Builders of machine cabs need a small gas spring strut for the lid of a stowage box. The driver opens the lid with one hand and needs it to rise gently, stay up and shut again without a struggle. One strut does this at the side of the box. The cab is damp, dusty and shaken, and it stands outdoors in winter and summer.

The strut bolts to a 3 mm steel bracket on the lid and another on the frame. Each bracket has a 9 mm hole, square to the strut's line, for an M8 thread with washer and nut. Fitters use a 13 mm spanner. Brackets may sit up to 3 mm out of place along the strut at either end. The lid shuts on its own seal, which must take the stop. A fitter should be able to free the strut from its fixings with a small hand tool.

This is a cheap product, bought on price. Our own shop works sheet, tube, bar and plastics, and welds, plates and paints. Regular suppliers provide castings, forgings, headed, sintered and extruded parts, rubber, springs, bearings and fasteners.

| Need | Target or limit |
|---|---|
| Volume | 100,000 a year |
| Push, lid open, 20 °C | 85 to 115 N |
| Push fully in, against fully out | at most 1.5 times |
| Change of length for the lid | at least 50 mm |
| Fixing centres, fully out | 180 to 225 mm |
| Fixing centres, fully in | at most 160 mm |
| Gap beside the box, for all but the fixings | 20 mm |
| Mass | at most 120 g |
| Brackets out of line | 10° any way |
| Speed when opening | at most 0.3 m/s |
| Pull along a fixing's axis | at least 100 N |
| Temperature | -20 to +80 °C |
| Life | 20,000 openings |
| Salt spray, ISO 9227 | 96 h, no red rust on sliding surfaces |

## Design

**What the lid asks of the gas**

1. **Stroke: 60 mm.** The lid needs 50 mm and the brackets can shift it by 6 mm either way, 62 mm in all. I rate the strut at 60 mm and leave 1 mm beyond that. If the lid's seal is always to stop first, the worst brackets leave 49 mm, so the tube must grow by at least 1 mm.

2. **Rod 6 mm, tube 15 x 1 mm.** Thrust is pressure times rod section, 28.3 mm². At 39 bar that is 110 N; I allow 10 N for seal friction, which leaves 100 N.
   - The 13 mm bore has 74.5 mm of length behind the seal, or 9.9 cm³. Less about 1 cm³ of parts and 1.5 cm³ of oil, some 7.4 cm³ is gas. The rod displaces 1.7 cm³, so the push rises 7.4 / 5.7 = 1.3 times.
   - At this length, an 8 mm rod displaces 3.0 cm³ and gives about 1.7 times. A 10 mm bore, with parts and oil in proportion, leaves about 4.3 cm³ of gas and gives about 1.65 times. Both miss the limit of 1.5. A tube 10 to 15 mm longer would cure either, but uses up more than half of the slack in the closed length.
   - A 20 mm tube would flatten the force further, but fills the gap beside the box.

3. **Worst load: fully in at 80 °C.** Pressure is 39 x 1.3 x 1.2 = 61 bar and thrust 172 N. Hoop stress in the tube is 6.1 x 13 / 2 = 40 MPa, against a yield of 235 MPa for S235.

**Closing the tube without a valve**

4. **Far end: a welded cap.** A screwed or crimped cap needs a second seal. A headed steel cap with a 12.9 mm plug centres itself in the bore, and one seam holds and seals it. An M5 pin on its axis carries the end joint.

5. **Mouth: rolled over a guide.** An acetal bush, 6 mm long with a 6.12 mm bore, guides the rod. The tube's lip closes to 9 mm over its rounded end. Pressure on the seal pushes the guide out with 6.1 x 105 mm² = 640 N, or about 11 MPa on the acetal under the lip.

6. **The seal is also the filling valve.** A valve in the cap would be one more piece and one more leak. A U-ring of NBR, open to the gas, has lips with 0.25 mm of bite on rod and bore. Nitrogen blown in along the rod passes behind the heel and lifts the outer lip; pressure then shuts it. A steel ring stiffens the heel. A nylon spacer keeps the seal within 4.6 mm of room, for its 4 mm length.

7. **The outward stop: six dimples.** Stopping the piston on the seal would hammer it. Dimples pressed behind the spacer reach in to 11.4 mm diameter and catch a 12.4 mm washer on the rod. They also hold the spacer.

**Slow up, easy down**

8. **A ring that shifts.** One fixed hole would slow the lid, but the hand would fight the same hole on closing. So an NBR ring floats 0.6 mm along the piston's hub.
   - On opening, friction drags it onto the piston's rim. Gas is left with one groove of 0.5 x 0.3 mm, 0.15 mm². I estimate 0.15 m/s.
   - On closing it moves off the rim. Gas passes six flats on the rim, goes under the ring between its five teeth, and leaves through the washer's notches. This path is more than ten times as wide.
   - The rod's end is bolted to the lid. Turned round, with its rod down, the strut would have oil on its seal to slow the last part of the opening. Rod up, the seal may run dry and leak; the builder must be asked whether the strut can be turned.

9. **A riveted pack.** Notched washer, piston with its ring, and plain washer sit on a 3.9 mm spigot, and its end is riveted over. The head carries the stop load, 132 N at 80 °C plus the lid's momentum. A nut would need locking and more length.

**Ends that forgive the brackets**

10. **Ball joints.** A pin through an eye would force a 10° error into the rod and its seal. A 10 mm ball in a 10.2 mm pocket turns freely and tilts 10° each way; from there to 15° its neck may push on the clip.

11. **Sockets in PA6-GF30.** Each is about 2.4 cm³. Two in zinc would weigh some 25 g more and take the strut past 120 g. They screw on to a shoulder with 0.5 N m and thread lock.

12. **A separate spring clip.** A moulded lip with 0.3 mm of undercut would have to stretch about 6%, too much for glass-filled nylon. A band of 0.45 mm spring steel goes round the head instead. Its ends reach 1.55 mm inside the ball's radius and wedge on 45° slot faces under a pull. A 0.5 x 3 screwdriver lifts the band to free the ball.

13. **One-piece studs.** Ball, neck, 13 mm hexagon and a 13 mm M8 shank are one piece. Bracket, washer and nut take 3 + 1.6 + 6.8 = 11.4 mm. Thrust acts 12 mm from the bracket: 2.1 N m, or 78 MPa at the thread's 6.47 mm root.

**Making 100,000 a year**

- Tube: drawn S235, sawn and chamfered; dimpled and rolled once the pack is inside.
- Cap (C10C) and studs (23MnB4): cold headed with rolled threads, so no undercuts in the headed shape. The stud's neck is turned, then the stud is hardened and tempered to class 8.8, soft enough to plate without hydrogen cracks. Left bare, its ball would show red rust within a day or so of salt spray, so it is plated with 5 µm of passivated zinc-nickel. Unworn, that usually outlasts the 96 h several times over; its wear belongs in the life test.
- Rod: C45, turned, ground to 5.96 mm, given 20 µm of hard chrome against wear and rust, and polished.
- Guide, spacer, sockets: injection moulded. The sockets need 0.5 to 1° of draft in pocket, windows and slots, slots that run out across the nose, and a tapped hole.
- Piston: die-cast zinc, with groove and flats formed by the tool.
- Seal and ring: pressed and cured, the seal on its insert.
- Washers and insert: stamped DC01.
- Clip: stamped, formed with 1.8 mm bends, then hardened. It rubs on the ball and would rust too if left bare, so it is coated with zinc flake, which brings no hydrogen into hard spring steel. The life test must show how the flake wears as well.
- Bought to our drawings: cap, studs, piston, seal, ring and clips. Bought stock: tube, bar, sheet, plastics, oil, nitrogen and thread lock. There are no catalogue parts.

**Order of assembly**

1. Weld cap to tube; wash the bore.
2. Slide guide, seal (heel first) and spacer over the spigot, so the lips pass no thread.
3. Stack the piston pack and rivet.
4. Dose the oil, insert the rod, press the dimples, roll the mouth.
5. Charge with nitrogen. Paint last, rod and thread masked, curing at 80 °C at most.
6. Screw on the sockets, slide on the clips, snap in the studs. Check force, length and travel.

**Check against the brief**

| Target | Verdict |
|---|---|
| Push, open | Met by calculation: 100 N, within 85 to 115 N, with friction estimated |
| Push ratio | Met: 1.3, limit 1.5 |
| Change of length | 60 mm, 61 mm between stops: met with true brackets, missed by 1 mm with the worst until the tube grows |
| Centres, out / in | Met: 201 / 141 mm, 140 mm on the inner stop; limits 180 to 225 / 160 mm |
| 20 mm gap | Met: 15.5 mm across tube and collars |
| Mass | Met: about 100 g of 120 g |
| M8, 3 mm bracket, 13 mm spanner | Met: 11.4 mm of the 13 mm shank, 13 mm hexagon |
| 10° out of line | Met: 10° free, up to 15° against the clip |
| Freed with a hand tool | Met: 3 mm screwdriver in a 4 mm notch under the band |
| Opening speed | To be tested; estimate 0.15 m/s |
| Pull on a fixing | To be tested; clip estimated to yield from 180 N |
| -20 to +80 °C | Tube stress met at 80 °C, 40 of 235 MPa; seals and cold closing to be tested |
| Life | To be tested; at least 85 N of push must be left at the end, or the lid may sink in the cold. Dust and shaking belong in the test; if grit reaches the seal, a wiper must be added |
| Salt spray | To be tested: the rod's chrome, the studs' zinc-nickel and the clips' zinc flake; bare studs and clips would miss it |
| 100,000 a year | Processes suit it |
| Cheap | Not costed |

**Where it is tight**

- Screwing a socket to the rod puts about 500 N on 8.6 mm² of nylon, 58 MPa, before any thrust. It may creep when hot; the thread lock then has to hold the joint. Before release, the seat must be widened, or its creep at 80 °C worked out.
- Play lets the rod run about 0.11 mm off centre, tolerances included, in a lip with 0.25 mm of bite.
- At -20 °C the gas thrust drops to about 95 N before friction, so a heavy lid will feel it. So that it can't sink onto the driver, the strut's data sheet tells the builder to reckon with the weakest strut in the cold, (85 + 10) x 253 / 293 - 10 = 72 N. With the lid open, its weight times the level distance from hinge to centre of gravity must stay below 72 N times the distance from hinge to strut line. The lid will then be harder to shut in summer; the hand's force has to be worked out from the lid's sizes, which the builder must still give.
- The clip works hard: I estimate 1050 MPa when it is fitted, against a yield near 1350 MPa.

design.py (build123d, millimetres) builds the pieces and their assembly, and ends with product, the parts list, where each made piece names the folder of its shop programs. Its other words: bodies: what moves as one, the first standing still; joins: how the copies of a body hold; joints: a tree, each at 0 in the pose drawn; holds_by: the pair that keeps a setting, or hand, or load; flexible: thin and springy; stops: copies that meet at the end of a range; order: each copy with the way it comes from, and how far; show: about six seconds of the product at work; stands: false if it is held, hung or bolted down; mounted: what a wall, door or bench holds; set: formed after fitting; part_of: the larger machine; yearly: how many are made in a year; spec: the ratings, loads, sizes and flows of such a product; turn: leaves its place by turning; tolerances: datums, sizes and fits that matter, by piece.

FILE: design.py
"""Gas spring strut, 6/15 class: 100 N, 60 mm stroke, with two 10 mm ball joints on M8 studs."""
from math import cos, pi, radians, sin, sqrt, tan

from build123d import *


# Rating
STROKE = 60
FORCE = 100  # newtons, extended, after the seals' friction
CHARGE_BAR = 39  # nitrogen at 20 C
FORCE_RISE = 1.3  # closed over extended, with 1.5 cm3 of oil
HOT_RISE = 1.2  # at 80 C
PEAK_BAR = CHARGE_BAR * FORCE_RISE * HOT_RISE
TILT = 15  # of each stud, each way

# Pressure tube
TUBE_D, TUBE_L = 15, 86.5
WALL = 1
BORE = TUBE_D - 2 * WALL
LIP_R = 2
LIP_D = 9
MOUTH_LEAD, MOUTH_LEAD_L = 0.5, 1.5  # lead-in for the seals, before the mouth is rolled
DIMPLES, DIMPLE_AT, DIMPLE_R, DIMPLE_DEPTH = 6, 15.5, 2, 0.8
DIMPLE_CENTRE = TUBE_D / 2 - DIMPLE_DEPTH + DIMPLE_R

# Socket thread, ISO M5 x 0.8
THREAD_D, THREAD_P, THREAD_L = 5, 0.8, 11.5
TIP_CHAMFER = 0.6

# Piston rod
ROD_D, ROD_OUT = 6, 67.5
THRUST_PER_BAR = pi * ROD_D**2 / 40  # newtons
RELIEF_D, RELIEF_W = 3.8, 1.2
SEAL_LEAD, SEAL_LEAD_L = 0.3, 1  # at the spigot's end, where the seal goes on
SPIGOT_D, SPIGOT_HOLE = 3.9, 4
RIVET_D, RIVET_RIM, RIVET_H = 6, 0.4, 1.3

# Piston pack
WASHER_T, NOTCHED_D, PLAIN_D = 1.2, 12.4, 11.5
NOTCHES, NOTCH_W, NOTCH_ROOT = 4, 2, 4.3
PISTON_D, PISTON_L, HUB_D, HUB_L = 12.85, 3.6, 9, 2.1  # only the piston's rim bears on the bore
FLATS, FLAT_DEPTH = 6, 0.25  # on the piston's rim, outside the ring's seat
METER_W, METER_DEPTH = 0.5, 0.3
RING_D, RING_BORE, RING_T, RING_R, RING_PLAY = 13.5, 10.6, 1.5, 0.6, 0.4  # as moulded: the bore closes it by 0.25 a side
TEETH, TOOTH_W = 5, 2

# Seal pack
GUIDE_L, GUIDE_BORE = 6, 6.12
SEAL_L, HEEL_L, HEEL_GAP, SEAL_BITE, SEAL_LIP, LIP_DROP = 4, 2, 0.1, 0.25, 1.1, 0.5
INSERT_D, INSERT_BORE, INSERT_T = BORE - 2 * HEEL_GAP, 7.8, 0.8  # as wide as the heel, so the mould's wall centres it
SPACER_D, SPACER_L, SPACER_BORE = 12.7, 2, 6.4  # leaves the seal 0.6 of end play

# End cap
CAP_RIM, CAP_RIM_R, CAP_ROOT_R, CAP_BOSS_L, CAP_BOSS_R = 2, 1.1, 0.6, 3, 0.4
PLUG_D, PLUG_L = BORE - 0.1, 1

# Ball stud: 10 mm gas spring ball, ISO M8 x 1.25, 13 mm spanner
BALL_D, NECK_ANGLE, NECK_R = 10, 32, 0.8
CONE_END, HEX_AT, HEX_T, HEX_AF, HEX_D, HEX_CHAMFER = 8.8, 9.5, 2.5, 13, 14.8, 0.5
STUD_D, STUD_P, STUD_L, STUD_CHAMFER = 8, 1.25, 13, 0.9
HOLLOW_D, HOLLOW_DEPTH = 2.6, 0.5
HEX_TURN = (23, 8)

# Ball socket
SOCKET_L, SHANK_D, SHANK_R = 21, 11.5, 0.8
HEAD_W, NOSE_R, FACE, NOSE_TAPER = 14.6, 7.7, 5.8, 0.3
COLLAR_D, COLLAR_R, CONE_AT, CONE_R = 16, 1, 7, 3
RECESS_D, RECESS_DEPTH = 7.6, 0.5
POCKET_D, MOUTH_CHAMFER = 10.2, 0.5
HOLE_L, TAP_L = 14.4, 13.2
SLOT_W, SLOT_ANGLE, SLOT_FLOOR = 1.2, 45, 5.1  # the angle is to the pocket's axis, and the floor so far from it
SLOT_PLAY, CHEEK_END = 0.25, 1  # room under the clip's end; the cheeks end so far short of the ball's centre
WINDOW_H, WINDOW_END = 10.5, 1  # across both windows; they end so far short of the ball's centre
LUGS_W, LUG_T, LUG_RAMP = 6.4, 0.6, 55  # across both lugs, their top land, and the angle of their lead-in
PRY_W, PRY_DEPTH, PRY_REACH = 4, 0.95, 4  # under the band, for an ISO 2380 screwdriver 0.5 x 3

# Socket clip
CLIP_W, CLIP_R, CLIP_PLAY = 5, 6.9, 0.15
CLIP_T, CLIP_BEND, CLIP_CORNER = 0.45, 1.8, 0.5
CLIP_WRAP = 156  # degrees of its round back
CLIP_PRESS = 0.12  # how far its ends would spring into the ball's room
GRIP_R = BALL_D / 2 - CLIP_PRESS
CLIP_KNEE = SLOT_ANGLE + 90 - CLIP_WRAP / 2  # the bend between leg and end
CLIP_LEG = (GRIP_R - CLIP_R * cos(radians(CLIP_KNEE))) / sin(radians(CLIP_KNEE))
CLIP_END = (CLIP_R - GRIP_R * cos(radians(CLIP_KNEE))) / sin(radians(CLIP_KNEE))
GROOVE = CLIP_W / 2 + CLIP_PLAY  # to each side of the ball's centre

DRAFT = 1  # degrees, on moulded walls
CHAMFER = 0.3  # lead-ins and broken edges


def dimple_reach(d):
    """How far from the dimples' plane a disc of diameter d meets them."""
    return sqrt((DIMPLE_R + WALL) ** 2 - (DIMPLE_CENTRE - d / 2) ** 2)


def roll_blank(d, pitch):
    """The diameter on which a thread is rolled."""
    return d - 0.65 * pitch


# Places along the tube, from its mouth, with the rod out
SEAL_AT = WALL + GUIDE_L
SPACER_AT = SEAL_AT + SEAL_L
SHOULDER_AT = DIMPLE_AT + dimple_reach(NOTCHED_D)
PISTON_AT = SHOULDER_AT + WASHER_T
SPIGOT_L = PISTON_L + 2 * WASHER_T
TRAVEL = TUBE_L - PLUG_L - (SHOULDER_AT + SPIGOT_L + RIVET_H)  # from stop to stop: the stroke, and 1 mm in reserve
ROD_L = RECESS_DEPTH + ROD_OUT + SHOULDER_AT  # shoulder to shoulder
CAP_L = CAP_RIM + CAP_BOSS_L
STUD_TIP = HEX_AT + HEX_T + STUD_L
NECK_APEX = BALL_D / 2 / tan(radians(NECK_ANGLE)) - CONE_END

# Places in the product, from the ball at the rod's end
MOUTH_X = SOCKET_L + ROD_OUT
CENTRES = MOUTH_X + TUBE_L + CAP_L + SOCKET_L
AXIS_Z = TUBE_D / 2

ON_FLOOR = (Align.CENTER, Align.CENTER, Align.MIN)


def corner(sketch, x, y):
    """The sketch's corner nearest to x, y."""
    return sketch.vertices().sort_by_distance((x, y, 0))[0]


def make_tube():
    """Along z from the mouth, as dimpled and rolled."""
    with BuildPart() as bore:
        with BuildSketch(Plane.XZ) as half:
            Polygon((0, 0), (LIP_D / 2, 0), (LIP_D / 2, WALL), (BORE / 2, WALL), (BORE / 2, TUBE_L), (0, TUBE_L), align=None)
            fillet(corner(half, BORE / 2, WALL), LIP_R - WALL)
            chamfer(corner(half, LIP_D / 2, WALL), CHAMFER)
        revolve(axis=Axis.Z)
        with Locations((0, 0, DIMPLE_AT)), PolarLocations(DIMPLE_CENTRE, DIMPLES, 90):
            Sphere(DIMPLE_R + WALL, mode=Mode.SUBTRACT)
    with BuildPart() as tube:
        Cylinder(TUBE_D / 2, TUBE_L, align=ON_FLOOR)
        fillet(tube.edges().sort_by(Axis.Z)[0], LIP_R)
        add(bore.part, mode=Mode.SUBTRACT)
        with Locations((0, 0, DIMPLE_AT)), PolarLocations(DIMPLE_CENTRE, DIMPLES, 90):
            Sphere(DIMPLE_R, mode=Mode.SUBTRACT)
    return tube.part


def make_cap():
    """Along z from the weld seam; the plug points to -z."""
    plug, boss, pin, tip = PLUG_D / 2, SHANK_D / 2, THREAD_D / 2, CAP_L + RECESS_DEPTH + THREAD_L
    root, run_out = roll_blank(THREAD_D, THREAD_P) / 2, CAP_L + THREAD_P
    with BuildPart() as cap:
        with BuildSketch(Plane.XZ) as half:
            Polygon((0, -PLUG_L), (plug, -PLUG_L), (plug, 0), (TUBE_D / 2, 0), (TUBE_D / 2, CAP_RIM), (boss, CAP_RIM), (boss, CAP_L),
                    (root, CAP_L), (root, run_out), (pin, run_out), (pin, tip), (0, tip), align=None)
            fillet(corner(half, TUBE_D / 2, CAP_RIM), CAP_RIM_R)
            fillet(corner(half, boss, CAP_RIM), CAP_ROOT_R)
            fillet(corner(half, root, CAP_L), CHAMFER)
            fillet(corner(half, boss, CAP_L), CAP_BOSS_R)
            chamfer(corner(half, plug, -PLUG_L), CHAMFER)
            chamfer(corner(half, pin, tip), TIP_CHAMFER)
        revolve(axis=Axis.Z)
    return cap.part


def make_rod(riveted=True):
    """Along z from the outer shoulder, which is square and seats the socket. Before riveting, the head is a longer spigot."""
    r, spigot, head_at = ROD_D / 2, SPIGOT_D / 2, ROD_L + SPIGOT_L
    with BuildPart() as head:
        with BuildSketch(Plane.XZ):
            with BuildLine():
                rim = Polyline((0, head_at + RIVET_H), (0, head_at), (RIVET_D / 2, head_at), (RIVET_D / 2, head_at + RIVET_RIM))
                TangentArc(rim @ 0, rim @ 1, tangent=(1, 0))
            make_face()
        revolve(axis=Axis.Z)
    with BuildPart() as rod:
        with BuildSketch(Plane.XZ) as half:
            Polygon((0, -THREAD_L), (THREAD_D / 2, -THREAD_L), (THREAD_D / 2, -RELIEF_W), (RELIEF_D / 2, -RELIEF_W), (RELIEF_D / 2, 0),
                    (r, 0), (r, ROD_L - SEAL_LEAD_L), (r - SEAL_LEAD, ROD_L), (spigot, ROD_L), (spigot, head_at), (0, head_at), align=None)
            chamfer(corner(half, THREAD_D / 2, -THREAD_L), TIP_CHAMFER)
        revolve(axis=Axis.Z)
        if riveted:
            add(head.part)
        else:
            end = rod.faces().sort_by(Axis.Z)[-1]
            extrude(end, head.part.volume / end.area)
    return rod.part


def make_guide():
    """It fills the bore, and the tube's lip is rolled tight on its rounded end. The edges behind the seal's heel stay square."""
    with BuildPart() as guide:
        Cylinder(BORE / 2, GUIDE_L, align=ON_FLOOR)
        fillet(guide.edges().sort_by(Axis.Z)[0], LIP_R - WALL)
        with Locations(-Plane.XY):
            CounterSinkHole(GUIDE_BORE / 2, GUIDE_BORE / 2 + CHAMFER, counter_sink_angle=90)
    return guide.part


def make_seal():
    """A U-ring as moulded, heel on z = 0; its lips are oversize on rod and bore."""
    inner, outer = ROD_D / 2, BORE / 2
    middle, short, flat = (inner + outer) / 2, SEAL_L - LIP_DROP, 2 * SEAL_BITE
    with BuildPart() as seal:
        with BuildSketch(Plane.XZ) as section:
            Polygon((inner + HEEL_GAP, 0), (outer - HEEL_GAP, 0), (outer - HEEL_GAP, HEEL_L), (outer + SEAL_BITE, SEAL_L - flat),
                    (outer, SEAL_L), (outer + SEAL_BITE - SEAL_LIP, SEAL_L), (middle + flat, HEEL_L), (middle - flat, HEEL_L),
                    (inner - SEAL_BITE + SEAL_LIP, short), (inner, short), (inner - SEAL_BITE, short - flat), (inner + HEEL_GAP, HEEL_L), align=None)
            fillet([corner(section, middle + side * flat, HEEL_L) for side in (-1, 1)], flat)
        revolve(axis=Axis.Z)
        add(make_insert(), mode=Mode.SUBTRACT)
    return seal.part


def make_insert():
    """Stiffens the seal's heel."""
    with BuildPart() as insert:
        Cylinder(INSERT_D / 2, INSERT_T, align=ON_FLOOR)
        Hole(INSERT_BORE / 2)
    return insert.part


def make_spacer():
    """Alike from both ends; gas reaches the seal through its wide bore."""
    with BuildPart() as spacer:
        Cylinder(SPACER_D / 2, SPACER_L, align=ON_FLOOR)
        Hole(SPACER_BORE / 2)
    return spacer.part


def make_notched_washer():
    """Stops the ring and lets gas past it; its rim meets the dimples when the rod is out."""
    with BuildPart() as washer:
        with BuildSketch() as plan:
            Circle(NOTCHED_D / 2)
            with PolarLocations(NOTCH_ROOT, NOTCHES, 180 / NOTCHES):
                SlotOverall(NOTCHED_D / 2, NOTCH_W, align=(Align.MIN, Align.CENTER), mode=Mode.SUBTRACT)
            fillet(plan.vertices().group_by(lambda v: Vector(v).length, tol_digits=2)[-1], WASHER_T / 2)
            Circle(SPIGOT_HOLE / 2, mode=Mode.SUBTRACT)
        extrude(amount=WASHER_T)
    return washer.part


def make_plain_washer():
    """Lies under the rivet head and covers the metering groove."""
    with BuildPart() as washer:
        Cylinder(PLAIN_D / 2, WASHER_T, align=ON_FLOOR)
        Hole(SPIGOT_HOLE / 2)
    return washer.part


def make_piston():
    """Hub on z = 0; the rim backs the ring, and its flats let oil and gas past when the rod goes in.
    The metering groove runs in along one face, through the bore and out along the other."""
    with BuildPart() as piston:
        Cylinder(HUB_D / 2, HUB_L, align=ON_FLOOR)
        with Locations((0, 0, HUB_L)):
            Cylinder(PISTON_D / 2, PISTON_L - HUB_L, align=ON_FLOOR)
        chamfer(piston.edges().sort_by(Axis.Z)[-1], CHAMFER)
        with PolarLocations(PISTON_D / 2 - FLAT_DEPTH, FLATS, 90):
            Box(FLAT_DEPTH, PISTON_D, PISTON_L, align=(Align.MIN, Align.CENTER, Align.MIN), mode=Mode.SUBTRACT)
        Hole(SPIGOT_HOLE / 2)
        with BuildSketch(Plane.XZ):
            Rectangle(PISTON_D, PISTON_L, align=Align.MIN)
            with Locations((SPIGOT_HOLE / 2 + METER_DEPTH, METER_DEPTH)):
                Rectangle(PISTON_D, PISTON_L - 2 * METER_DEPTH, align=Align.MIN, mode=Mode.SUBTRACT)
        extrude(amount=METER_W / 2, both=True, mode=Mode.SUBTRACT)
    return piston.part


def make_ring():
    """The teeth keep it off the hub; gas passes between them when the rod goes in."""
    with BuildPart() as ring:
        with BuildSketch():
            Circle(RING_D / 2)
            Circle(RING_BORE / 2, mode=Mode.SUBTRACT)
            with PolarLocations(RING_BORE / 2, TEETH, 180 / TEETH):
                Rectangle(RING_T, TOOTH_W)
            Circle(HUB_D / 2 + RING_PLAY, mode=Mode.SUBTRACT)
        extrude(amount=RING_T)
        fillet(ring.edges().filter_by(GeomType.CIRCLE).sort_by(SortBy.RADIUS)[-2:], RING_R)
    return ring.part


def make_stud():
    """Ball centre at the origin, thread toward -z."""
    ball, seat, root = BALL_D / 2, -HEX_AT - HEX_T, roll_blank(STUD_D, STUD_P) / 2
    with BuildPart() as stud:
        with BuildSketch(Plane.XZ) as half:
            Circle(ball)
            split(bisect_by=Plane.YZ)
            Polygon((0, NECK_APEX), (0, HOLLOW_DEPTH - STUD_TIP), (HOLLOW_D / 2, -STUD_TIP), (STUD_D / 2, -STUD_TIP),
                    (STUD_D / 2, seat - STUD_P), (root, seat - STUD_P), (root, seat), (HEX_AF / 2, seat), (HEX_D / 2, seat + HEX_CHAMFER),
                    (HEX_D / 2, -HEX_AT - HEX_CHAMFER), (HEX_AF / 2, -HEX_AT), (ball, -HEX_AT), (ball, -CONE_END), align=None)
            fillet(corner(half, ball / 2, -ball), NECK_R)
            fillet(corner(half, root, seat), CHAMFER)
            chamfer(corner(half, STUD_D / 2, -STUD_TIP), STUD_CHAMFER)
        revolve(axis=Axis.Z)
        with BuildSketch():
            RegularPolygon(HEX_AF / 2, 6, major_radius=False)
        extrude(amount=2 * STUD_TIP, both=True, mode=Mode.INTERSECT)
    return stud.part


def on_clip_end(along, out=0.0):
    """The point (y, z) so far along the clip's end from its tip, and so far out from its inner face."""
    slope, r = radians(SLOT_ANGLE), GRIP_R + out
    return along * cos(slope) - r * sin(slope), along * sin(slope) + r * cos(slope)


def clip_slots():
    """The slots for the clip's two ends. They run out across the nose, clear of the pocket; the clip slides on there, spread by their floors."""
    face = CLIP_T + SLOT_PLAY
    with BuildPart() as slots:
        with BuildSketch(Plane.YZ.offset(GROOVE)):
            Polygon(on_clip_end(0, face - SLOT_W), on_clip_end(COLLAR_D, face - SLOT_W), on_clip_end(COLLAR_D, face), on_clip_end(0, face), align=None)
            split(bisect_by=Plane.ZX.offset(SLOT_FLOOR))
        extrude(amount=GROOVE + COLLAR_D, dir=(-1, 0, 0), taper=-DRAFT / 2)
        mirror(about=Plane.XY)
    return slots.part


def clip_groove():
    """The room for the clip's band, round the back of the head."""
    with BuildPart() as groove:
        with BuildSketch(Plane.YZ):
            Circle(COLLAR_D)
            Circle(CLIP_R, mode=Mode.SUBTRACT)
            split(bisect_by=Plane.YZ.offset(-CHEEK_END))
        extrude(amount=GROOVE, both=True)
    return groove.part


def ball_pocket():
    """The room for the ball: a round floor, a drafted wall and a chamfered mouth. Two windows open it to the slots, and shut the clip's ends in."""
    r = POCKET_D / 2
    mouth = r + FACE * tan(radians(DRAFT))
    with BuildPart() as pocket:
        with BuildSketch():
            with BuildLine():
                RadiusArc((0, r), (r, 0), r)
                Polyline((r, 0), (mouth, MOUTH_CHAMFER - FACE), (mouth + MOUTH_CHAMFER, -FACE), (0, -FACE), (0, r))
            make_face()
        revolve(axis=Axis.Y)
        with BuildSketch(Plane.XZ.offset(WINDOW_END)):
            Rectangle(2 * GROOVE, WINDOW_H)
        extrude(amount=FACE - WINDOW_END, taper=-DRAFT / 2)
    return pocket.part


def make_socket():
    """Ball centre at the origin, shank along +x, mouth toward -y."""
    shank, collar = SHANK_D / 2, COLLAR_D / 2
    with BuildPart() as lugs:
        with BuildSketch():
            Polygon((-GROOVE, shank), (-GROOVE, collar), (-GROOVE - LUG_T, collar),
                    (-GROOVE - LUG_T - (collar - shank) / tan(radians(LUG_RAMP)), shank), align=None)
        revolve(axis=Axis.X)
        Box(COLLAR_D, COLLAR_D, LUGS_W, align=(Align.CENTER, Align.MIN, Align.CENTER), mode=Mode.INTERSECT)
    with BuildPart() as socket:
        # Domed nose
        with BuildSketch():
            with BuildLine():
                RadiusArc((0, NOSE_R), (NOSE_R, 0), NOSE_R)
                Polyline((NOSE_R, 0), (NOSE_R - NOSE_TAPER, -FACE), (0, -FACE), (0, NOSE_R))
            make_face()
        revolve(axis=Axis.Y)
        # Cheeks beside the mouth, cut back to the collar's cone
        with Locations((0, -FACE, 0)):
            Box(CONE_AT, FACE, COLLAR_D, align=(Align.MIN, Align.CENTER, Align.CENTER))
        with BuildSketch():
            Polygon((CONE_AT + shank, 0), (CONE_AT + shank, 2 * shank + CONE_AT), (-shank, 2 * shank + CONE_AT), align=None)
        revolve(axis=Axis.X, mode=Mode.SUBTRACT)
        # Collar and shank
        with BuildSketch() as half:
            Polygon((GROOVE, 0), (SOCKET_L, 0), (SOCKET_L, shank), (CONE_AT, shank), (CONE_AT + shank - collar, collar), (GROOVE, collar), align=None)
            fillet(corner(half, SOCKET_L, shank), SHANK_R)
            fillet(corner(half, CONE_AT, shank), CONE_R)
            fillet(corner(half, CONE_AT + shank - collar, collar), COLLAR_R)
            fillet(corner(half, GROOVE, collar), COLLAR_R / 2)
        revolve(axis=Axis.X)
        # Flat face and sides
        with Locations((0, -FACE, 0)):
            Box(3 * SOCKET_L, SOCKET_L, HEAD_W, align=(Align.CENTER, Align.MIN, Align.CENTER), mode=Mode.INTERSECT)
        # The clip's groove and slots
        add([clip_groove(), clip_slots()], mode=Mode.SUBTRACT)
        # Two lugs keep the band in its groove; between them, the notch for the screwdriver that lifts it
        add(lugs.part)
        with Locations((PRY_REACH - CLIP_W / 2, CLIP_R - PRY_DEPTH, 0)):
            Box(COLLAR_D, NOSE_R, PRY_W, align=(Align.MAX, Align.MIN, Align.CENTER), mode=Mode.SUBTRACT)
        add(ball_pocket(), mode=Mode.SUBTRACT)
        # Threaded hole, in a recess
        with Locations(Plane.YZ.offset(SOCKET_L)):
            CounterBoreHole(THREAD_D / 2, RECESS_D / 2, RECESS_DEPTH, TAP_L)
            Hole((THREAD_D - THREAD_P) / 2, HOLE_L)
    return socket.part


def make_clip():
    """In the socket's coordinates: a band round the head. Its ends lie tangent behind the ball, so that a pull wedges them on the slots."""
    leg_start = (CLIP_R * cos(radians(CLIP_WRAP / 2)), CLIP_R * sin(radians(CLIP_WRAP / 2)))
    with BuildPart() as clip:
        with BuildSketch(Plane.YZ):
            with BuildLine():
                FilletPolyline(on_clip_end(0), on_clip_end(CLIP_END), leg_start, radius=CLIP_BEND)
                RadiusArc(leg_start, (CLIP_R, 0), CLIP_R)
                mirror(about=Plane.XZ)
                offset(amount=CLIP_T, side=Side.LEFT)
            make_face()
        extrude(amount=CLIP_W / 2, both=True)
        ends = clip.edges().filter_by(GeomType.LINE).filter_by(lambda e: abs(e.length - CLIP_T) < 0.01)
        fillet(ends, CLIP_CORNER)
    return clip.part


def on_axis(at):
    """A round piece on the strut's axis, so far behind the tube's mouth."""
    return Location((MOUTH_X + at, 0, AXIS_Z), (0, 90, 0))

if __name__ == "__main__":
    socket, clip, stud = make_socket(), make_clip(), make_stud()
    ends = [Location((0, 0, AXIS_Z)), Location((CENTRES, 0, AXIS_Z), (0, 180, 0))]
    assembly = Compound(children=[
        on_axis(0) * make_tube(),  # Pressure tube-1
        on_axis(TUBE_L) * make_cap(),  # End cap-1
        on_axis(WALL) * make_guide(),  # Rod guide-1
        on_axis(SEAL_AT) * make_seal(),  # Main seal-1
        on_axis(SEAL_AT) * make_insert(),  # Seal insert-1
        on_axis(SPACER_AT) * make_spacer(),  # Seal spacer-1
        on_axis(SHOULDER_AT - ROD_L) * make_rod(),  # Piston rod-1
        on_axis(SHOULDER_AT) * make_notched_washer(),  # Notched washer-1
        on_axis(PISTON_AT + HUB_L - RING_T) * make_ring(),  # Piston ring-1
        on_axis(PISTON_AT) * make_piston(),  # Piston-1
        on_axis(PISTON_AT + PISTON_L) * make_plain_washer(),  # Plain washer-1
        *[end * socket for end in ends],  # Ball socket
        *[end * clip for end in ends],  # Socket clip
        *[end * Rotation(-90, 0, turn) * stud for end, turn in zip(ends, HEX_TURN)],  # Ball stud
    ])


def thread(male, d, pitch, start, end):
    return [{"male": male, "d": d, "pitch": pitch, "from": start, "to": end}]

def ball_joint(name, on, moves, x, n):
    return {"name": name, "type": "ball", "on": on, "moves": moves, "at": [x, 0, AXIS_Z], "axis": [0, -1, 0],
            "range": [-TILT, TILT], "holds_by": [f"Socket clip-{n}", f"Ball stud-{n}"]}


product = {
    "name": "Gas spring strut with ball joints",
    "yearly": 100000,
    "pieces": {
        "Pressure tube": {"folder": "tube", "material": "mild steel S235", "finish": "black paint", "set": True},
        "End cap": {"folder": "cap", "material": "cold-heading steel C10C", "finish": "black paint",
                    "threads": thread(True, THREAD_D, THREAD_P, [0, 0, CAP_L + THREAD_P], [0, 0, CAP_L + RECESS_DEPTH + THREAD_L])},
        "Piston rod": {"folder": "rod", "material": "steel C45", "finish": "#c9cccf steel", "set": True,  # hard chrome, polished
                       "threads": thread(True, THREAD_D, THREAD_P, [0, 0, -RELIEF_W], [0, 0, -THREAD_L])},
        "Rod guide": {"folder": "guide", "material": "acetal (POM)", "finish": "black plastic"},
        "Main seal": {"folder": "seal", "material": "rubber NBR", "finish": "black rubber"},
        "Seal insert": {"folder": "insert", "material": "steel DC01", "finish": "steel"},
        "Seal spacer": {"folder": "spacer", "material": "PA6-GF30", "finish": "white plastic"},
        "Notched washer": {"folder": "notched_washer", "material": "steel DC01", "finish": "steel"},
        "Piston ring": {"folder": "ring", "material": "rubber NBR", "finish": "black rubber"},
        "Piston": {"folder": "piston", "material": "zinc", "finish": "zinc"},
        "Plain washer": {"folder": "plain_washer", "material": "steel DC01", "finish": "steel"},
        "Ball socket": {"folder": "socket", "material": "PA6-GF30", "finish": "black plastic",
                        "threads": thread(False, THREAD_D, THREAD_P, [SOCKET_L - RECESS_DEPTH, 0, 0], [SOCKET_L - TAP_L, 0, 0])},
        "Socket clip": {"folder": "clip", "material": "spring steel", "finish": "zinc", "flexible": True},  # zinc flake
        "Ball stud": {"folder": "stud", "material": "bolt steel 23MnB4", "finish": "zinc",  # zinc-nickel plate
                      "threads": thread(True, STUD_D, STUD_P, [0, 0, STUD_L - STUD_TIP - STUD_P], [0, 0, -STUD_TIP])},
    },
    "bodies": {
        "cylinder": ["Pressure tube-1", "End cap-1", "Rod guide-1", "Main seal-1", "Seal insert-1", "Seal spacer-1", "Ball socket-2", "Socket clip-2"],
        "rod": ["Piston rod-1", "Notched washer-1", "Piston ring-1", "Piston-1", "Plain washer-1", "Ball socket-1", "Socket clip-1"],
        "rod stud": ["Ball stud-1"],
        "tube stud": ["Ball stud-2"],
    },
    "joins": [
        ["End cap-1", "Pressure tube-1", "weld"],  # gas-tight TIG seam, without filler
        ["Piston rod-1", "Plain washer-1", "stake"],  # orbital riveting, on a stack that is all metal
        ["Piston rod-1", "Piston-1", "stake"],  # clamped between the washers by the same rivet head
        ["Piston rod-1", "Notched washer-1", "stake"],  # clamped on the shoulder by the same rivet head
        ["Pressure tube-1", "Rod guide-1", "crimp"],  # the mouth is rolled tight round it
        ["Main seal-1", "Seal insert-1", "overmould"],
        ["Piston rod-1", "Ball socket-1", "glue"],  # screwed to the shoulder with 0.5 N m, and a thread lock that suits nylon
        ["End cap-1", "Ball socket-2", "glue"],  # screwed, with the same thread lock
        ["Socket clip-1", "Ball socket-1", "snap"],
        ["Socket clip-2", "Ball socket-2", "snap"],
    ],
    "joints": [
        # The gas holds the rod out. Nitrogen and oil are no pieces
        {"name": "stroke", "type": "turn-slide", "on": "cylinder", "moves": "rod", "at": [MOUTH_X, 0, AXIS_Z], "axis": [1, 0, 0],
         "range": {"slide": [0, TRAVEL], "turn": [-180, 180]}, "holds_by": "load"},
        ball_joint("rod ball", "rod", "rod stud", 0, 1),
        ball_joint("tube ball", "cylinder", "tube stud", CENTRES, 2),
    ],
    "stops": [
        {"joint": "stroke.slide", "at": 0, "between": ["Notched washer-1", "Pressure tube-1"]},
        {"joint": "stroke.slide", "at": TRAVEL, "between": ["Piston rod-1", "End cap-1"]},
    ],
    "order": [
        {"put": ["Pressure tube-1"]},
        {"put": ["End cap-1"], "from": [1, 0, 0], "travel": 10},
        # The rubber is moulded onto the insert, not pushed on
        {"group": "seal", "steps": [{"put": ["Seal insert-1"]}, {"put": ["Main seal-1"], "from": [1, 0, 0], "travel": 10}]},
        {"group": "rod pack", "steps": [
            {"put": ["Piston rod-1"]},
            # All go on over the spigot, the seal heel first, so that its lip passes no thread
            *[{"put": [copy], "from": [1, 0, 0], "travel": 30} for copy in ("Rod guide-1", "@seal", "Seal spacer-1")],
            *[{"put": [copy], "from": [1, 0, 0], "travel": 15} for copy in ("Notched washer-1", "Piston ring-1", "Piston-1", "Plain washer-1")]]},
        {"put": ["@rod pack"], "from": [-1, 0, 0], "travel": 35},  # after the oil; then the tube is dimpled, rolled, charged and painted
        *[{"put": [copy], "from": [-1, 0, 0], "travel": 15} for copy in ("Ball socket-1", "Socket clip-1")],
        *[{"put": [copy], "from": [1, 0, 0], "travel": 15} for copy in ("Ball socket-2", "Socket clip-2")],
        {"put": ["Ball stud-1", "Ball stud-2"], "from": [0, -1, 0], "travel": 15},
    ],
    "show": [
        {"move": {"stroke.slide": STROKE}, "seconds": 1.5},
        {"move": {"stroke.slide": 0}, "seconds": 2.5},
        {"move": {"rod ball.tilt": TILT, "tube ball.lean": TILT}, "seconds": 0.6},
        {"move": {"rod ball.tilt": -TILT, "tube ball.lean": -TILT}, "seconds": 0.8},
        {"move": {"rod ball.tilt": 0, "tube ball.lean": 0}, "seconds": 0.6},
    ],
    "stands": False,
    "mounted": ["Ball stud-1", "Ball stud-2"],  # the first is bolted to the lid and moves with it
    "part_of": "stowage box lid of a machine cab",
    "tolerances": {
        "Piston rod": {"features": [{"at": [ROD_D / 2, 0, ROD_L / 2], "size": "h7", "ra": 0.1}]},
        # The guide slips into the tube, so that its bore isn't squeezed; the rolled lip takes up the play
        "Rod guide": {"features": [{"at": [0, 0, GUIDE_L / 2], "d": GUIDE_BORE, "size": "H11"}, {"at": [BORE / 2, 0, GUIDE_L / 2], "size": "h11"}]},
        "Pressure tube": {"features": [{"at": [BORE / 2, 0, TUBE_L / 2], "size": "H11"}]},
    },
    "spec": {
        "size": [CENTRES + 2 * NOSE_R, None, TUBE_D],
        "grams": 100,
        "celsius": [-20, 80],
        "use": "vehicle",
        "mates": [["Ball stud-1", f"M{STUD_D}"], ["Ball stud-2", f"M{STUD_D}"]],
        "work": [{"drive": "stroke.slide", "by": "fluid", "out": "stroke.slide", "travel": STROKE, "newtons": FORCE,
                  "rated": round(CHARGE_BAR * THRUST_PER_BAR)}],
        # Past the piston, through the metering groove; the tube itself is sealed
        "flows": [{"of": "nitrogen", "bar": CHARGE_BAR, "in": [MOUTH_X + DIMPLE_AT, 0, AXIS_Z + HUB_D / 2],
                   "out": [MOUTH_X + TUBE_L / 2, 0, AXIS_Z], "open": {"stroke.slide": 0}, "bore": METER_DEPTH}],
        "loads": [{"in": "Pressure tube-1", "bar": round(PEAK_BAR)},
                  {"on": "Ball stud-1", "newtons": round(PEAK_BAR * THRUST_PER_BAR), "way": [1, 0, 0], "at": [0, 0, AXIS_Z]}],
    },
}
